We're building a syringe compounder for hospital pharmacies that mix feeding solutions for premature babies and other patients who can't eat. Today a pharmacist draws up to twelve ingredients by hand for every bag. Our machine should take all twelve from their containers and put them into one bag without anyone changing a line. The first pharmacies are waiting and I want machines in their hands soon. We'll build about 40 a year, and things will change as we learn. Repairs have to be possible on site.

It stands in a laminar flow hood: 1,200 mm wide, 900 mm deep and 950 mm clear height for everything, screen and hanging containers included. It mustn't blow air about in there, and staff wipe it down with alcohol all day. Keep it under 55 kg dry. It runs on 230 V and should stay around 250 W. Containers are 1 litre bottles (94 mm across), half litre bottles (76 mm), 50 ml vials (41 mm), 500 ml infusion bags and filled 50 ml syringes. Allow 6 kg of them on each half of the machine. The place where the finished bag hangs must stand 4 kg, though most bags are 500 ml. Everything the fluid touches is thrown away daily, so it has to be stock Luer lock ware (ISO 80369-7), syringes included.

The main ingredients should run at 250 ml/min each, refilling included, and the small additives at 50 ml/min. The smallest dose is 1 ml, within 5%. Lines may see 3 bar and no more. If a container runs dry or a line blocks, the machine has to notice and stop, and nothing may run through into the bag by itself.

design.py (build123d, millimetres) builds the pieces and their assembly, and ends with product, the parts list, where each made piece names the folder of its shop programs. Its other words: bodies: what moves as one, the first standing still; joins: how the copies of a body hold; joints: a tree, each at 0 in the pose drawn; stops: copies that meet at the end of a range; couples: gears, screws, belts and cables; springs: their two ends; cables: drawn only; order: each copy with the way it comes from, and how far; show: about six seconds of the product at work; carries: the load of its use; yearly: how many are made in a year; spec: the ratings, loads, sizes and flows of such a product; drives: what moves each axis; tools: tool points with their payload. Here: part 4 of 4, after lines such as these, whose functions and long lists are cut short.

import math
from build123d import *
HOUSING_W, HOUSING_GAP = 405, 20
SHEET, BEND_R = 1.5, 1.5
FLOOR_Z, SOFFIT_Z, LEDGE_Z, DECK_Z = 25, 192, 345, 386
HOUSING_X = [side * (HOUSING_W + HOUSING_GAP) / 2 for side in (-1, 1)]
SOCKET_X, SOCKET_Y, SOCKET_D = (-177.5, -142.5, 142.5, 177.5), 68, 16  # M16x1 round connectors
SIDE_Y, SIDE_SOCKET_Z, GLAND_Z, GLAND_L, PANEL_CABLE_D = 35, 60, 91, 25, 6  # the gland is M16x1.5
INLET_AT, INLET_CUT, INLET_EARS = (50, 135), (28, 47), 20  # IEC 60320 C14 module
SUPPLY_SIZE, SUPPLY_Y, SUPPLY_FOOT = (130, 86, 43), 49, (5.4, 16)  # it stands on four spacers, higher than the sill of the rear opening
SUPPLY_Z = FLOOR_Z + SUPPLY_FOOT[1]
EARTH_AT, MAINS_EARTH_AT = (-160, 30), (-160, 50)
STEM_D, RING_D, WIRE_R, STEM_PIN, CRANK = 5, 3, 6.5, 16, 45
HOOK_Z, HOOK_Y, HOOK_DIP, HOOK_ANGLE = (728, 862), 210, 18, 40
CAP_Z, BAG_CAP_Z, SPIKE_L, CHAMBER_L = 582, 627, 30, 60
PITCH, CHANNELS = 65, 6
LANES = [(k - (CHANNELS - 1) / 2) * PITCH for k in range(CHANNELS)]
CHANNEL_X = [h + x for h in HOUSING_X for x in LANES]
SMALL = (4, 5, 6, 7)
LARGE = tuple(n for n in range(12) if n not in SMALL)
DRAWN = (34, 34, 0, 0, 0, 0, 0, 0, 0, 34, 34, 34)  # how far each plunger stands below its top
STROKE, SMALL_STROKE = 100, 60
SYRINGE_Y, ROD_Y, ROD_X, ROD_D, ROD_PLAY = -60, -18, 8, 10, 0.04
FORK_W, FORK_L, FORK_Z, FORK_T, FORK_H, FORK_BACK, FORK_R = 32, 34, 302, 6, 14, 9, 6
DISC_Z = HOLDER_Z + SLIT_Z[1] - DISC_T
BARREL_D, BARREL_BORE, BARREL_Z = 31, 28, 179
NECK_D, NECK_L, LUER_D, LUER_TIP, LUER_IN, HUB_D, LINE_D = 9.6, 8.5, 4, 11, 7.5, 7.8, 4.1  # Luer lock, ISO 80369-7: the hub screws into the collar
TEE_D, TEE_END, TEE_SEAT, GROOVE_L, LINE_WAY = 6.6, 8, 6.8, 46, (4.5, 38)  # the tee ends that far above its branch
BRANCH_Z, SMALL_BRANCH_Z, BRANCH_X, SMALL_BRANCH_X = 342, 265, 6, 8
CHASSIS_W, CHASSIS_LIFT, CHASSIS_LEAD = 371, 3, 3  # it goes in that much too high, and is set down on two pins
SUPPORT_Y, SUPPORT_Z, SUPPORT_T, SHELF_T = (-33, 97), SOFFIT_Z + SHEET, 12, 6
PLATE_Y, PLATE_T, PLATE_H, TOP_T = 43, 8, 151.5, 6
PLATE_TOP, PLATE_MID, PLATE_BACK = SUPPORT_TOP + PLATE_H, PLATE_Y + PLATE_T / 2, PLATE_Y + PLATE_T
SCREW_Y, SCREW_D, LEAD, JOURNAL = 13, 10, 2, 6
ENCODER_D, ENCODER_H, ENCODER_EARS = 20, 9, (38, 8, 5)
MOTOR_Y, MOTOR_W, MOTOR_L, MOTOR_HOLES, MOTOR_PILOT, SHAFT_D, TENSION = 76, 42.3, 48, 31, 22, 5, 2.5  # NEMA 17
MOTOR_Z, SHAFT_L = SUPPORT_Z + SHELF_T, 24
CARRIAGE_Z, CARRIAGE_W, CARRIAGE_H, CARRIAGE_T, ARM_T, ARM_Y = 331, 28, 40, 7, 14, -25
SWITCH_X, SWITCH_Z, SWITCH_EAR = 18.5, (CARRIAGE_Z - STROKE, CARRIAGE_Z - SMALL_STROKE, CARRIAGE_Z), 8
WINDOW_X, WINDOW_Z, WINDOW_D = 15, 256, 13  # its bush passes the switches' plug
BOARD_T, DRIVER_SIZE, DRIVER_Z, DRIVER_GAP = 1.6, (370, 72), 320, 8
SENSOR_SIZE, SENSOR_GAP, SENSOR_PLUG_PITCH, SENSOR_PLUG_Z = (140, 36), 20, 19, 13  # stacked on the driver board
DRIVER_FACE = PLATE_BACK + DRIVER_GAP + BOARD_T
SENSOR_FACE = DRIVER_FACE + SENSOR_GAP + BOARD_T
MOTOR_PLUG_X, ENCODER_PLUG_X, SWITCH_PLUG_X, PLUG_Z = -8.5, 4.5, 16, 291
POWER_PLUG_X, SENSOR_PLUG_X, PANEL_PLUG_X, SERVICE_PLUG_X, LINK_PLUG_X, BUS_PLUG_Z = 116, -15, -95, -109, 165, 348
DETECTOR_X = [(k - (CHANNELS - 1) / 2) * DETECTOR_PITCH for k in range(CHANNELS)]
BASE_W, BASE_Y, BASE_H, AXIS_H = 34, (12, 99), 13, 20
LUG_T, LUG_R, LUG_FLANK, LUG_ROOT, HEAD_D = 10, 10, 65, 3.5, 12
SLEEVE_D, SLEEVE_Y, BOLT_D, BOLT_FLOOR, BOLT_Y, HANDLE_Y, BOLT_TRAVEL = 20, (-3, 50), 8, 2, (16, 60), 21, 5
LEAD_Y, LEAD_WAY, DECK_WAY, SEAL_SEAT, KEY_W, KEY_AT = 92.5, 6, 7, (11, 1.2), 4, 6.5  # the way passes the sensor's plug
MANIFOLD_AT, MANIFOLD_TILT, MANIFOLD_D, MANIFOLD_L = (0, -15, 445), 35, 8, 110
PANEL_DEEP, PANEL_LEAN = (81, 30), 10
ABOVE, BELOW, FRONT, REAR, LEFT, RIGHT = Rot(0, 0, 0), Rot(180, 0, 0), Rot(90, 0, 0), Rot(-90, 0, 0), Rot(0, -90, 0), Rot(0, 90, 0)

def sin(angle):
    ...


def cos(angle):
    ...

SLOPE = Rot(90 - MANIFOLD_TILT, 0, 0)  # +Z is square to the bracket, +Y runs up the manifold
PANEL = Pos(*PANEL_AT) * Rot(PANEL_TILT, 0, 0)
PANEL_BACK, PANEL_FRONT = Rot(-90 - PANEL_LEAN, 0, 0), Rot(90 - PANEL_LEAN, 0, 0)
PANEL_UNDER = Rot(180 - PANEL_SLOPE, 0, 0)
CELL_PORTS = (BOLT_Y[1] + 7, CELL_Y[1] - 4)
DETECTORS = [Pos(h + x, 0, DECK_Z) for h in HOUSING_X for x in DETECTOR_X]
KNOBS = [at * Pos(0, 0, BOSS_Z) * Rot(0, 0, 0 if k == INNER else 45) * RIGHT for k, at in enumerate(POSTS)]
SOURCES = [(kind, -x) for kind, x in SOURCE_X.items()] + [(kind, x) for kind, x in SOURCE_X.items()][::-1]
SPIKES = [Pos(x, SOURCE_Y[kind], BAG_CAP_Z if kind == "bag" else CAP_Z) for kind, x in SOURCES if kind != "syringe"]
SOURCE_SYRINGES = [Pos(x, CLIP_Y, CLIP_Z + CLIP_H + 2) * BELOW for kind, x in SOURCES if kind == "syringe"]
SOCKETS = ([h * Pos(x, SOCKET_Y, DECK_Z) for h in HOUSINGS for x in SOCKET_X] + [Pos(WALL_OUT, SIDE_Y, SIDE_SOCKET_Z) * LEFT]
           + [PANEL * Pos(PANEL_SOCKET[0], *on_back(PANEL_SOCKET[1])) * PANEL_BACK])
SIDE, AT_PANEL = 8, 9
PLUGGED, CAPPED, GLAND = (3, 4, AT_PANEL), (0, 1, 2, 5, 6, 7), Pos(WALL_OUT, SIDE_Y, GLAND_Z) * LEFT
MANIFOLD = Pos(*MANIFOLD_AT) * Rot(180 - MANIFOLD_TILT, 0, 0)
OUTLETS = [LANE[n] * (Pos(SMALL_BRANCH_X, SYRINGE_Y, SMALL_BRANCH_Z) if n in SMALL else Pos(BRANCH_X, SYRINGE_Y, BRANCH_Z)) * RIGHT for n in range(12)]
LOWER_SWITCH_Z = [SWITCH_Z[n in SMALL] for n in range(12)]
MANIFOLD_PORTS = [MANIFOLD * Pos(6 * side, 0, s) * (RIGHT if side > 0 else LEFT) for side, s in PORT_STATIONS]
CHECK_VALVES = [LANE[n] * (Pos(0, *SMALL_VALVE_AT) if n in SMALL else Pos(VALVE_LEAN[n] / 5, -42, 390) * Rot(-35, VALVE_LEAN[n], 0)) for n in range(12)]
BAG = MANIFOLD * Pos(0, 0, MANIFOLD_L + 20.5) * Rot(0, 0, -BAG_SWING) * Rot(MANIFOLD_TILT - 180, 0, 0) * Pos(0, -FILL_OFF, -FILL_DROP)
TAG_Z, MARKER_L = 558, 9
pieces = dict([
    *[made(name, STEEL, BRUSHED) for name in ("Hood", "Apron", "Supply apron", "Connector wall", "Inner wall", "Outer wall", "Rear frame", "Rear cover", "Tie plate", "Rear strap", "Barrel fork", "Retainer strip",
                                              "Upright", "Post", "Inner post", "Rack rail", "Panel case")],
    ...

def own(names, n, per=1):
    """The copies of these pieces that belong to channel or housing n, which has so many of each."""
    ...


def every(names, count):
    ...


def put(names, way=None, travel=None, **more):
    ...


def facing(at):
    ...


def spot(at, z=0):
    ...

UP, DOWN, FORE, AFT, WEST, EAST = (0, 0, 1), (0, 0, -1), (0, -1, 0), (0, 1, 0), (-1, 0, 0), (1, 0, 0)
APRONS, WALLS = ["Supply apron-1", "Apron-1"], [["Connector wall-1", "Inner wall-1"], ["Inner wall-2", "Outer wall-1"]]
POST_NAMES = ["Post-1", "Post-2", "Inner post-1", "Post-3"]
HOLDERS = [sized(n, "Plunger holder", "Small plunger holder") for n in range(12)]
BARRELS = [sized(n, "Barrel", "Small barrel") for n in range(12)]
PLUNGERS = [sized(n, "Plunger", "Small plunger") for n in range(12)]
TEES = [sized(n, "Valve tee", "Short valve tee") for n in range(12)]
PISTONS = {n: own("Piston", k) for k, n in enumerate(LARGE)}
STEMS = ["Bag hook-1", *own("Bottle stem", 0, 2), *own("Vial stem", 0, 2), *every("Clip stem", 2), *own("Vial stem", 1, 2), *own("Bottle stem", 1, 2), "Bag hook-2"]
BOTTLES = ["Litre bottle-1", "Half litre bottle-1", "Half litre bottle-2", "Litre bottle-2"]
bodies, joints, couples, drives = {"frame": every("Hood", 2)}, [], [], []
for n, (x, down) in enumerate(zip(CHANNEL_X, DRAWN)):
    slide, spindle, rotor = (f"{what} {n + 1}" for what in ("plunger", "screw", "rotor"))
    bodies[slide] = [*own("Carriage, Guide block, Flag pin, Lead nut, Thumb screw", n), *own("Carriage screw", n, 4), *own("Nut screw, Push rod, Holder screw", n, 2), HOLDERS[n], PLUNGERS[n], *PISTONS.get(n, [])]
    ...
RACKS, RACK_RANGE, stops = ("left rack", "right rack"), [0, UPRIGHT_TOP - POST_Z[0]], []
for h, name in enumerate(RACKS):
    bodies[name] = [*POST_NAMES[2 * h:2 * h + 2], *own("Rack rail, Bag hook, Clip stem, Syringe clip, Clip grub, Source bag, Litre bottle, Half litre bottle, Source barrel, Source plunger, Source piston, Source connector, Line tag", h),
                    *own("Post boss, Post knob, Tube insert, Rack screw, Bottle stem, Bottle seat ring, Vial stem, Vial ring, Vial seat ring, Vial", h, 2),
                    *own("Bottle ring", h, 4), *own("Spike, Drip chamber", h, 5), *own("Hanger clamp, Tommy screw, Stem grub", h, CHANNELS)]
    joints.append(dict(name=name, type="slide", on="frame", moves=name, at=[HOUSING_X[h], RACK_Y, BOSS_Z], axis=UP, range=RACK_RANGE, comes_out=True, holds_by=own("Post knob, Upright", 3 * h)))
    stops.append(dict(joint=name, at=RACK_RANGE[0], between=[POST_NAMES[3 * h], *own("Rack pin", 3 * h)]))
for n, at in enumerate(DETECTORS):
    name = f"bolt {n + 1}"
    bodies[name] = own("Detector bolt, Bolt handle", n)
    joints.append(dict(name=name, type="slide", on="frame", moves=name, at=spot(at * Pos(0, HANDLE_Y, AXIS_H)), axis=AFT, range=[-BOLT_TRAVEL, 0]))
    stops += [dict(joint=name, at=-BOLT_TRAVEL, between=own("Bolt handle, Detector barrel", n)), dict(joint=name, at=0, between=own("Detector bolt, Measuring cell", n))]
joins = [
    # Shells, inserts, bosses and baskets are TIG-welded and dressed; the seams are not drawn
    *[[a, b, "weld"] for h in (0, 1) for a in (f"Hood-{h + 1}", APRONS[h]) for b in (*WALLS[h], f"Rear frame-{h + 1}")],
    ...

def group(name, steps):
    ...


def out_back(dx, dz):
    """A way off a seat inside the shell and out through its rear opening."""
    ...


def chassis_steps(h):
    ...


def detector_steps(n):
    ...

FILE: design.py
def housing_steps(h):
    lanes, numbers = (lambda names, per=1: own(names, h, CHANNELS * per)), range(h * CHANNELS, (h + 1) * CHANNELS)
    earths = lambda name: [f"{name}-{k}" for k in ((1, 3), (2,))[h]]
    left_only = [put(["Socket-9", "Cable gland-1"], WEST, 15), put(["Socket nut-9", "Gland nut-1"], path=[[16, 0, 0], [0, 90, 0]]), put(["Mains inlet-1"], path=[[8, 0, 0], [20, 0, 0], [0, 90, 0]]), put(every("Inlet screw", 2), WEST, 8),
                 put(["Power supply-1"], path=[[0, 0, 5], [0, 100, 0]]), put(every("Supply screw", 4), DOWN, 22)]
    return [
        group(f"apron {h}", [put([APRONS[h]]), put(own("Floor nut", h, 4), UP, 3), put(own("Floor spacer", h, 2), DOWN, 16), put(earths("Earth stud"), DOWN, 12), *([put(every("Supply spacer", 4), DOWN, 18)] if h == 0 else [])]),
        put(own("Hood", h)), put(lanes("Deck nut"), DOWN, 3), put([f"@apron {h}"], DOWN, 10), put([WALLS[h][0]], WEST, 10), put([WALLS[h][1]], EAST, 10), put(own("Rear frame", h), AFT, 10),
        *[group(f"fork {n}", [put(own("Barrel fork", n)), put(own("Detent, Detent ball", n), WEST, 14)]) for n in numbers],
        put(own("Holder bar", h), AFT, 140), put([f"@fork {n}" for n in numbers], FORE, 5), put(lanes("Fork screw", 2), AFT, 150), put(lanes("Channel label"), FORE, 3),
        put(own("Socket", h, 4), UP, 15), put(own("Socket nut", 2 * h, 2), path=out_back(8, -25)), put(own("Socket nut", 2 * h + 1, 2), path=out_back(-8, -25)),
        *[step for n in numbers for step in detector_steps(n)],
        put(lanes("Deck grommet"), UP, 5), put([f"@detector {n}" for n in numbers], UP, 5), put(lanes("Base screw"), UP, 25),
        *[put(earths(name), path=out_back(0, 20)) for name in ("Earth lug", "Earth washer", "Earth nut")], *(left_only if h == 0 else []),
        put(own("Foot bar", h, 2), DOWN, 5), put(own("Foot bar screw", h, 4), DOWN, 18),
        *[group(f"upright {k}", [put(own("Upright", k)), put(own("Upright plug", k), DOWN, 20), put(own("Rack pin", k), EAST, 24)]) for k in (2 * h, 2 * h + 1)], put([f"@upright {2 * h}", f"@upright {2 * h + 1}"], UP, 5), put(own("Upright screw", h, 2), DOWN, 22),
        put(own("Foot", h, 4), DOWN, 12), put(own("Foot pad", h, 4), DOWN, 3),
    ]


def drive_steps(h):
    lanes, numbers = (lambda names, per=1: own(names, h, CHANNELS * per)), range(h * CHANNELS, (h + 1) * CHANNELS)
    return [
        group(f"chassis {h}", chassis_steps(h)), put([f"@chassis {h}"], path=out_back(0, CHASSIS_LIFT)), put(own("Soffit screw", h, 5), DOWN, 12), put(own("Post foot screw", h, 2), DOWN, 27),
        put(own("Flange rest", h, 4), DOWN, 5), put(own("Rest screw", h, 8), DOWN, 27),
        put(lanes("Push rod", 2), DOWN, 150), put([HOLDERS[n] for n in numbers], DOWN, 8), put(lanes("Holder screw", 2), DOWN, 20),
    ]


def hanger_steps(k):
    stem, kind = STEMS[k], SOURCES[k][0]
    n, clamp = int(stem.rpartition("-")[2]) - 1, [put(own("Hanger clamp", k)), put(own("Tommy screw", k), AFT, 10)]
    if kind == "bag":
        return [group(f"hanger {k}", [*clamp, put([stem], UP, 40), put(own("Stem grub", k), WEST, 8)])]
    if kind == "syringe":
        basket = [put(own("Syringe clip", n), DOWN, 22), put(own("Clip grub", n), AFT, 8)]
    elif kind in ("litre", "half"):
        basket = [put(own("Bottle ring", n, 2), AFT, 105), put(own("Bottle seat ring", n), FORE, 10)]
    else:
        basket = [put(own("Vial ring, Vial seat ring", n), FORE, 10)]
    return [group(f"basket {k}", [put([stem]), *basket]), group(f"hanger {k}", [*clamp, put([f"@basket {k}"], UP, STEM_PIN + 0.5), put(own("Stem grub", k), WEST, 8)])]


def syringe_steps(n):
    return group(f"syringe {n}", [
        group(f"piston {n}", [put([PLUNGERS[n]]), *([put(PISTONS[n], UP, 10)] if n in LARGE else [])]),
        put([BARRELS[n]]), put([f"@piston {n}"], DOWN, 125), put([TEES[n]], UP, 9), put(own("Outlet valve", n), EAST, 10)])


back, front, under, normal = (facing(PANEL * side) for side in (PANEL_BACK, PANEL_FRONT, PANEL_UNDER, ABOVE))
order = [
    *housing_steps(0),
    group("centre block", [put(["Centre block-1"]), put(every("Centre pin", 2), EAST, 25)]), put(["@centre block"], EAST, 5),
    group("right housing", housing_steps(1)), put(["@right housing"], EAST, 20),
    put(every("Tie plate", 2), UP, 5), put(every("Tie screw", 4), UP, 12), put(["Rear strap-1"], AFT, 5), put(every("Strap screw", 2), AFT, 8),
    *drive_steps(0), *drive_steps(1),
    put(every("Cover gasket", 2), AFT, 5), put(every("Cover spacer", 12), AFT, 8), put(every("Rear cover", 2), AFT, 30), put(every("Cover screw", 12), AFT, 10),
    put(every("Socket cap", 6), UP, 14), put(["Plug-1", "Plug-2"], UP, 14), put(["Blanking plug-1"], WEST, 14),
    *[group(f"post {k}", [put([POST_NAMES[k]]), put(own("Post boss", k), facing(KNOBS[k]), 8), put(own("Tube insert", k), UP, 20), put(own("Post knob", k), facing(KNOBS[k]), 14)]) for k in range(4)],
    put(["@post 0", "@post 2", "@post 3"], UP, 85), put(["@post 1"], UP, 85), put(every("Rack rail", 2), UP, 5), put(every("Rack screw", 4), UP, 22),
    *[step for k in range(12) for step in hanger_steps(k)], put([f"@hanger {k}" for k in range(12)], UP, 17),
    put(["Bag bracket-1"], facing(SLOPE), 5), put(["Manifold clip-1"], facing(SLOPE), 5), put([*every("Bracket screw", 2), "Clip screw-1"], facing(SLOPE), 16),
    group("panel", [
        group("panel floor", [put(["Panel floor-1"]), put(every("Leg nut", 2), [-v for v in under], 3), put(every("Panel back nut", 2), front, 3), put(every("Panel front nut", 2), back, 3),
                              put(every("Panel leg", 2), under, 8), put(every("Panel pad", 2), under, 3)]),
        put(["Panel case-1"]), put(["Socket-10"], back, 15), put(["Socket nut-10"], [-v for v in back], 14), put(["Panel computer-1", "Screen-1"], normal, 36),
        put(["@panel floor"], facing(PANEL * Rot(180 - PANEL_LEAN, 0, 0)), 30), put(every("Panel back screw", 2), back, 8), put(every("Panel front screw", 2), front, 8), put(["Plug-3"], back, 14)]),
    put(["@panel"], UP, 20),
    *[group(f"extension {k}", [put(own("Syringe extension", k)), put(own("Tee catch, Tee catch ball", k), WEST, 6)]) for k in range(4)], put([f"@extension {k}" for k in range(4)], FORE, 20),
    *[syringe_steps(n) for n in range(12)], put([f"@syringe {n}" for n in range(12)], FORE, 30), put(every("Thumb screw", 12), DOWN, 10),
    put(every("Inlet valve", 12), UP, 10), put(every("Line marker", 12), FORE, 12),  # valves, markers and tags come on their lines
    put(every("Measuring cell", 12), UP, 18, aside=dict.fromkeys(every("Detector bolt, Bolt handle", 12), [0, -BOLT_TRAVEL, 0])),
    group("manifold", [put(["Manifold-1"]), put(own("Luer connector", 0, 6), WEST, 9), put(own("Luer connector", 1, 6), EAST, 9), put(["Luer connector-13"], facing(MANIFOLD), 9), put(["Port cap-1"], facing(MANIFOLD * BELOW), 9),
                       put(["Receiving bag-1", "Line clamp-1"], facing(MANIFOLD), 6), put(["Injection port-1", "Bag cap-1"], facing(BAG), 19)]),
    put(["@manifold"], facing(SLOPE), 15),
    put([*BOTTLES, *every("Vial", 4)], UP, 145), put(every("Source bag", 2), (0, -cos(HOOK_ANGLE), sin(HOOK_ANGLE)), 30), put(every("Spike", 10), DOWN, 22), put(every("Drip chamber", 10), DOWN, 7),
    *[group(f"source syringe {k}", [group(f"source piston {k}", [put(own("Source plunger", k)), put(own("Source piston", k), DOWN, 10)]), put(own("Source barrel", k)), put([f"@source piston {k}"], UP, 90), put(own("Source connector", k), DOWN, 9)]) for k in (0, 1)],
    put(["@source syringe 0", "@source syringe 1"], UP, 150), put(every("Line tag", 2), FORE, 10),
]


def run(d, finish, points, first, last, x=0, starts_on=()):
    """A cable or line through these points, leaving and arriving in the given ways; its first points may lie on other bodies."""
    points = [Vector(p) + Vector(x, 0, 0) for p in points]
    ways = [Vector(first), *((b - a).normalized() + (c - b).normalized() for a, b, c in zip(points, points[1:], points[2:])), Vector(last)]
    return {"d": d, "finish": finish, "through": [[body, [round(v, 2) for v in p], [round(v, 3) for v in way.normalized()]] for body, p, way in zip([*starts_on, *["frame"] * len(points)], points, ways)]}


# Rails. Mains 100-240 V, 2.5 A: inlet with switch, fuses and filter -> power supply. The earth has a stud of its own in the left shell; a second stud and the link earth the right one.
#   24 V, 10.4 A: power supply -> left driver board, two poles each way. Each board parts it into three fused branches:
#   Link, fuse 7.5 A, 4.6 A drawn -> link cable, two poles each way -> right driver board. It also carries the bus. The capped socket at the right end offers both to a further housing, the others only the bus.
#   Motor rail, fuse 7.5 A, 4.4 A drawn -> 16 A relay -> six drivers of 1.2 A -> motor leads. The screws lock themselves, so there are no brakes.
#     The controller charges the rail through a resistor before the relay closes, and reads it back: an open rail falls under 2 V within 4 s, unless the contact is welded. Only from there is it raised again, which resets the drivers.
#   Logic, fuse 3 A, never switched: through a 1.5 A fuse the panel computer, 0.7 A, and the side socket; and the converter.
#   5 V, 1 A, from each driver board's converter: controller, RS-485 bus and the drivers' inputs and outputs; encoders and limit switches, each by its lead to its driver's inputs; sensor board, with six transducers and six load cells by their leads.
#   A stop on the screen, an air alarm, too much force, a position error, too much heat or a silent bus disables the drivers; the controller reads their counts and drops the relay within 5 ms.
#     It loads the counts back at the restart. After a reset by its watchdog or a loss of mains the dose is void, and each channel is referenced at its upper switch.
#   There is no stop button; the mains switch cuts everything.
# Heat. The shells are closed, so that they can be wiped and leave the hood's air stream alone. A standing motor has no current, as its screw locks itself; in a recipe one channel
#   of a housing doses while one refills. Their 20 W, with 6 W of logic and 8 W of the supply, leave through the chassis and 0.55 m2 of shell, and warm the inside by 15 K. Six run together only to prime the lines, one housing after the other.
# Each lead ends in a keyed plug that is not drawn, and a line of several cores is drawn as one
cables, pins = [], lambda k: (SOCKET_X[k], SOCKET_Y, DECK_Z - 13)
for n, (x, low) in enumerate(zip(CHANNEL_X, LOWER_SWITCH_Z)):
    window = lambda dz: [(SWITCH_X, PLATE_Y - 1, WINDOW_Z + dz), (SWITCH_X, PLATE_BACK + 10, WINDOW_Z + dz), (SWITCH_X, 78, 274 + dz), (SWITCH_PLUG_X, 70, PLUG_Z + dz), (SWITCH_PLUG_X, DRIVER_FACE, PLUG_Z + dz)]
    force_plug, top = (n % CHANNELS - 2.5) * SENSOR_PLUG_PITCH - LANES[n % CHANNELS], PLATE_TOP + TOP_T
    lower = [(SWITCH_X, 34, low - 3), (SWITCH_X, 34, WINDOW_Z + 6)] if n in SMALL else [(SWITCH_X, 34, low + 3), (SWITCH_X, 34, WINDOW_Z - 9)]
    upper = [(SWITCH_X + 5.5, 34, low + 10), (SWITCH_X + 5.5, 34, low - 4)] if n in SMALL else [(SWITCH_X, 34, WINDOW_Z + 9)]
    cables += [run(3.5, "black rubber", [(0, MOTOR_Y + MOTOR_W / 2 + 5, MOTOR_Z + MOTOR_L - 6), (-3, 116, 258), (-8, 100, 284), (MOTOR_PLUG_X, DRIVER_FACE, PLUG_Z)], AFT, FORE, x),
               run(2, "grey rubber", [(0, SCREW_Y - ENCODER_D / 2, PLATE_TOP - 7), (4, -9, PLATE_TOP + 1), (9, 3, top + 2), (9, 52, top + 2), (7, 78, 345), (ENCODER_PLUG_X, 78, 308), (ENCODER_PLUG_X, DRIVER_FACE, PLUG_Z)], FORE, FORE, x),
               run(2, "grey rubber", [(16, SCREW_Y + 7, SUPPORT_Z - 3), (21.5, 40, SUPPORT_Z - 6), (21.5, 90, SUPPORT_Z - 6), (21.5, 105, 204), (21.5, 108, 250),
                                      (force_plug, SENSOR_FACE + 18, DRIVER_Z - SENSOR_PLUG_Z - 8), (force_plug, SENSOR_FACE, DRIVER_Z - SENSOR_PLUG_Z)], (1, 1, 0), FORE, x),
               run(1.8, "grey rubber", [*lower, *window(-1)], DOWN if n in SMALL else UP, FORE, x),
               run(1.8, "grey rubber", [(SWITCH_X, 34, CARRIAGE_Z - 3), *upper, *window(1)], DOWN, FORE, x)]
for h, inward in zip(HOUSING_X, (1, -1)):
    for k, x in enumerate(DETECTOR_X):
        plug = (k - 2.5) * SENSOR_PLUG_PITCH
        cables.append(run(2, "grey rubber", [(x, LEAD_Y, DECK_Z + AXIS_H - HEAD_D / 2), (x, LEAD_Y, DECK_Z - 6), (0.9 * x + 0.1 * plug, 91, 361), (plug, SENSOR_FACE + 18, DRIVER_Z + SENSOR_PLUG_Z + 8), (plug, SENSOR_FACE, DRIVER_Z + SENSOR_PLUG_Z)], DOWN, FORE, h))
    cables += [run(3, "grey rubber", [(0, SENSOR_FACE, DRIVER_Z + 1), (0, SENSOR_FACE + 21, DRIVER_Z + 14), (-2, SENSOR_FACE + 8, BUS_PLUG_Z + 1), (SENSOR_PLUG_X, DRIVER_FACE, BUS_PLUG_Z)], AFT, FORE, h),
               run(5, "black rubber", [pins(3), (SOCKET_X[3], 84, 356), (172, 104, 338), (LINK_PLUG_X, 86, 330), (LINK_PLUG_X, DRIVER_FACE, BUS_PLUG_Z)], DOWN, (0, -1, 0.5), h),
               run(3, "grey rubber", [pins(3), (170, 76, 361), (150, 76, 361), pins(2)], (-0.3, 0.5, -1), (-0.3, -0.5, 1), h),
               run(3, "grey rubber", [pins(1), (-138, 80, 358), (-120, 90, 353), (SERVICE_PLUG_X, 76, BUS_PLUG_Z + 2), (SERVICE_PLUG_X, DRIVER_FACE, BUS_PLUG_Z + 1)], DOWN, FORE, h),
               run(2.5, "#8fbf2f plastic", [(inward * SOCKET_X[3] - 3, SOCKET_Y + 3, DECK_Z - 13), (inward * 170, 90, 352), (inward * 140, 110, 310), (inward * 130, 112, 270), (-100 if inward > 0 else -118, 110, 175), (-108, 85, 120), (-112, 50, 50), (EARTH_AT[0] + 15, EARTH_AT[1], FLOOR_Z + 4)], DOWN, WEST, h)]
inlet_back, supply_top = SHEET + 45 - HOUSING_W / 2, SUPPLY_Z + 20
cables += [
    run(3, "grey rubber", [pins(0), (-170, 76, 361), (-150, 76, 361), pins(1)], (0.3, 0.5, -1), (0.3, -0.5, 1), HOUSING_X[0]),
    run(3, "grey rubber", [pins(0), (-172, 84, 352), (-140, 98, 342), (PANEL_PLUG_X - 8, 90, 343), (PANEL_PLUG_X, DRIVER_FACE, BUS_PLUG_Z)], DOWN, FORE, HOUSING_X[1]),
    *[run(3, colour, [pins(0), (-175 + dx, 88, 355 + dx), (-140, 108, 350 + dx), (60, 108, 350 + dx), (POWER_PLUG_X + dx, 82, BUS_PLUG_Z), (POWER_PLUG_X + dx, DRIVER_FACE, BUS_PLUG_Z)], DOWN, FORE, HOUSING_X[1]) for colour, dx in (("red plastic", -2), ("black plastic", 2))],
    *[run(2.5, colour, [(inlet_back, INLET_AT[0] + dy, INLET_AT[1] + 10), (-95, INLET_AT[0] + dy, 120), (-60, SUPPLY_Y + dy, supply_top)], EAST, DOWN, HOUSING_X[0]) for colour, dy in (("brown plastic", -8), ("blue plastic", 0), ("#8fbf2f plastic", 8))],
    run(2.5, "#8fbf2f plastic", [(inlet_back, INLET_AT[0], INLET_AT[1] - 12), (-122, 58, 70), (MAINS_EARTH_AT[0] + 15, MAINS_EARTH_AT[1], FLOOR_Z + 4)], EAST, WEST, HOUSING_X[0]),
    *[run(3, colour, [(60, SUPPLY_Y + dx, supply_top), (80 + dx, 80, 115), (POWER_PLUG_X + dx, 112, 190), (POWER_PLUG_X + dx, 116, 300), (POWER_PLUG_X + dx, 94, 340), (POWER_PLUG_X + dx, DRIVER_FACE, BUS_PLUG_Z)], UP, FORE, HOUSING_X[0]) for colour, dx in (("red plastic", -2), ("black plastic", 2))],
    *[run(4, "grey rubber", [(inside - HOUSING_W / 2, SIDE_Y, z), (-172, SIDE_Y + 8, z + 4), (-160 - dx, 88, 112), (-135 + dx, 110, 185), (PANEL_PLUG_X + dx, 110, 300), (PANEL_PLUG_X + dx, 92, 338), (PANEL_PLUG_X + dx, DRIVER_FACE, BUS_PLUG_Z)], EAST, FORE, HOUSING_X[0])
      for inside, z, dx in ((13, SIDE_SOCKET_Z, SERVICE_PLUG_X - PANEL_PLUG_X), (8, GLAND_Z, 0))],
    run(8, "#8a8a8e rubber", [spot(SOCKETS[3], 42), spot(SOCKETS[3], 80), (0, SOCKET_Y, 500), spot(SOCKETS[4], 80), spot(SOCKETS[4], 42)], UP, DOWN),
    run(PANEL_CABLE_D, "#8a8a8e rubber", [spot(GLAND, -8), spot(GLAND, GLAND_L - 5), spot(GLAND, GLAND_L + 5), (-493, 32, 82), (-528, 18, 28), (-500, -35, 4), (-420, -78, 6), (-345, -120, 62), (-316, -160, 116), spot(SOCKETS[AT_PANEL], 42)], WEST, [-v for v in back]),
    run(4, "grey rubber", [spot(SOCKETS[AT_PANEL], -13), spot(PANEL * Pos(96, -45, -38)), spot(PANEL * Pos(80, -60, -27))], [-v for v in back], WEST),
]

# Lines of the single-use set: source -> air detector -> inlet valve -> syringe -> outlet valve -> manifold -> bag
spikes, cell_top = iter(SPIKES), DECK_Z + AXIS_H + 13
for n, ((kind, source_x), x) in enumerate(zip(SOURCES, CHANNEL_X)):
    side, cell_x, valve, rank = (-1 if n < CHANNELS else 1), DETECTORS[n].position.X, CHECK_VALVES[n], min(n, 11 - n)
    start = spot(SOURCE_SYRINGES[side > 0], FORK_Z - BARREL_Z + 22) if kind == "syringe" else spot(next(spikes), -SPIKE_L - CHAMBER_L)
    cables.append(run(LINE_D, "clear", [start, (*start[:2], start[2] - 30), (0.65 * source_x + 0.35 * cell_x, 190, 385), (cell_x, 148, 382), (cell_x, 122, 424), (cell_x, 92, 435), (cell_x, CELL_PORTS[1], cell_top)], DOWN, DOWN, starts_on=[RACKS[side > 0]] * 2))
    over = [(cell_x, CELL_PORTS[0], cell_top), (cell_x, 48, 438), (0.6 * cell_x + 0.4 * x, 5, 430)]
    down, slack = [-v for v in facing(valve)], [(x, -56, 392)] * (n in SMALL)
    tee = [(x, SYRINGE_Y - 11, FORK_Z - 8), (x, SYRINGE_Y, SMALL_BRANCH_Z + TEE_END)] if n in SMALL else [(x, SYRINGE_Y, BRANCH_Z + TEE_END)]
    cables += [run(LINE_D, "clear", [*over, *slack, spot(valve, 20)], UP, down),
               run(LINE_D, "clear", [spot(valve, 7), spot(valve), spot(valve, -MARKER_L), spot(valve, -MARKER_L - 2), *tee], down, DOWN)]
    port = MANIFOLD_PORTS[rank + CHANNELS * (side > 0)]
    end, branch = spot(port, 20), spot(OUTLETS[n], 20)
    if n in SMALL:
        way = [(x + 42, -54, branch[2] + 22), (x + 30 - 25 * (n == 5), -48, 350), (side * (abs(x) + 18), -42, 396), (side * (abs(x) + 12), -62, 392)]
    else:
        way = [(x + 48, -54, 368), (x + 30, -28, 408), (x - side * 10, 15, 436), (side * (abs(x) + 90) / 2, 42 - 4 * rank, 456 - 2 * rank), (side * 85, end[1] + 32, end[2] / 2 + 216)]
    cables.append(run(LINE_D, "clear", [branch, *way, (side * 42, *end[1:]), end], EAST, (-side, 0, 0)))


def stroke_to(depths):
    """Each plunger that share of its stroke down."""
    return {f"plunger {n + 1}": DRAWN[n] - share * (SMALL_STROKE if n in SMALL else STROKE) for n, share in enumerate(depths)}


product = {
    "name": "Twelve-channel syringe compounder",
    "yearly": 40,
    "pieces": pieces,
    "bodies": bodies,
    "joins": joins,
    "joints": joints,
    "stops": stops,
    "couples": couples,
    "drives": drives,
    "tools": [{"on": HOLDERS[n], "at": [CHANNEL_X[n], SYRINGE_Y, DISC_Z - DRAWN[n]], "payload_kg": 7 if n in SMALL else 20} for n in range(12)],
    "springs": [{"copy": f"Detector spring-{n + 1}", "from": ["frame", spot(at * Pos(0, BOLT_FLOOR, AXIS_H))], "to": [f"bolt {n + 1}", spot(at * Pos(0, BOLT_Y[0], AXIS_H))]} for n, at in enumerate(DETECTORS)],
    "cables": cables,
    "order": order,
    "show": [{"move": stroke_to([0.9] * 12), "seconds": 2}, {"move": stroke_to([0] * 6 + [0.9] * 6), "seconds": 1.5}, {"move": stroke_to([0] * 12), "seconds": 1.5},
             {"move": stroke_to([down / STROKE for down in DRAWN]), "seconds": 1}],
    "carries": [{"on": own("Rack rail", h), "newtons": 60} for h in (0, 1)] + [{"on": ["Bag bracket-1"], "newtons": 40}],
    "spec": {"grams": 43000, "volts": 230, "watts": 250, "size": [None, None, 864],
             "flows": [{"of": "water", "bar": 3, "in": spot(MANIFOLD_PORTS[0], 19), "out": spot(MANIFOLD, MANIFOLD_L + 19), "bore": 2},
                       {"of": "water", "bar": 3, "in": [CHANNEL_X[0], SYRINGE_Y, BRANCH_Z + TEE_END - 1], "out": spot(OUTLETS[0], 19), "bore": 2}]},
}
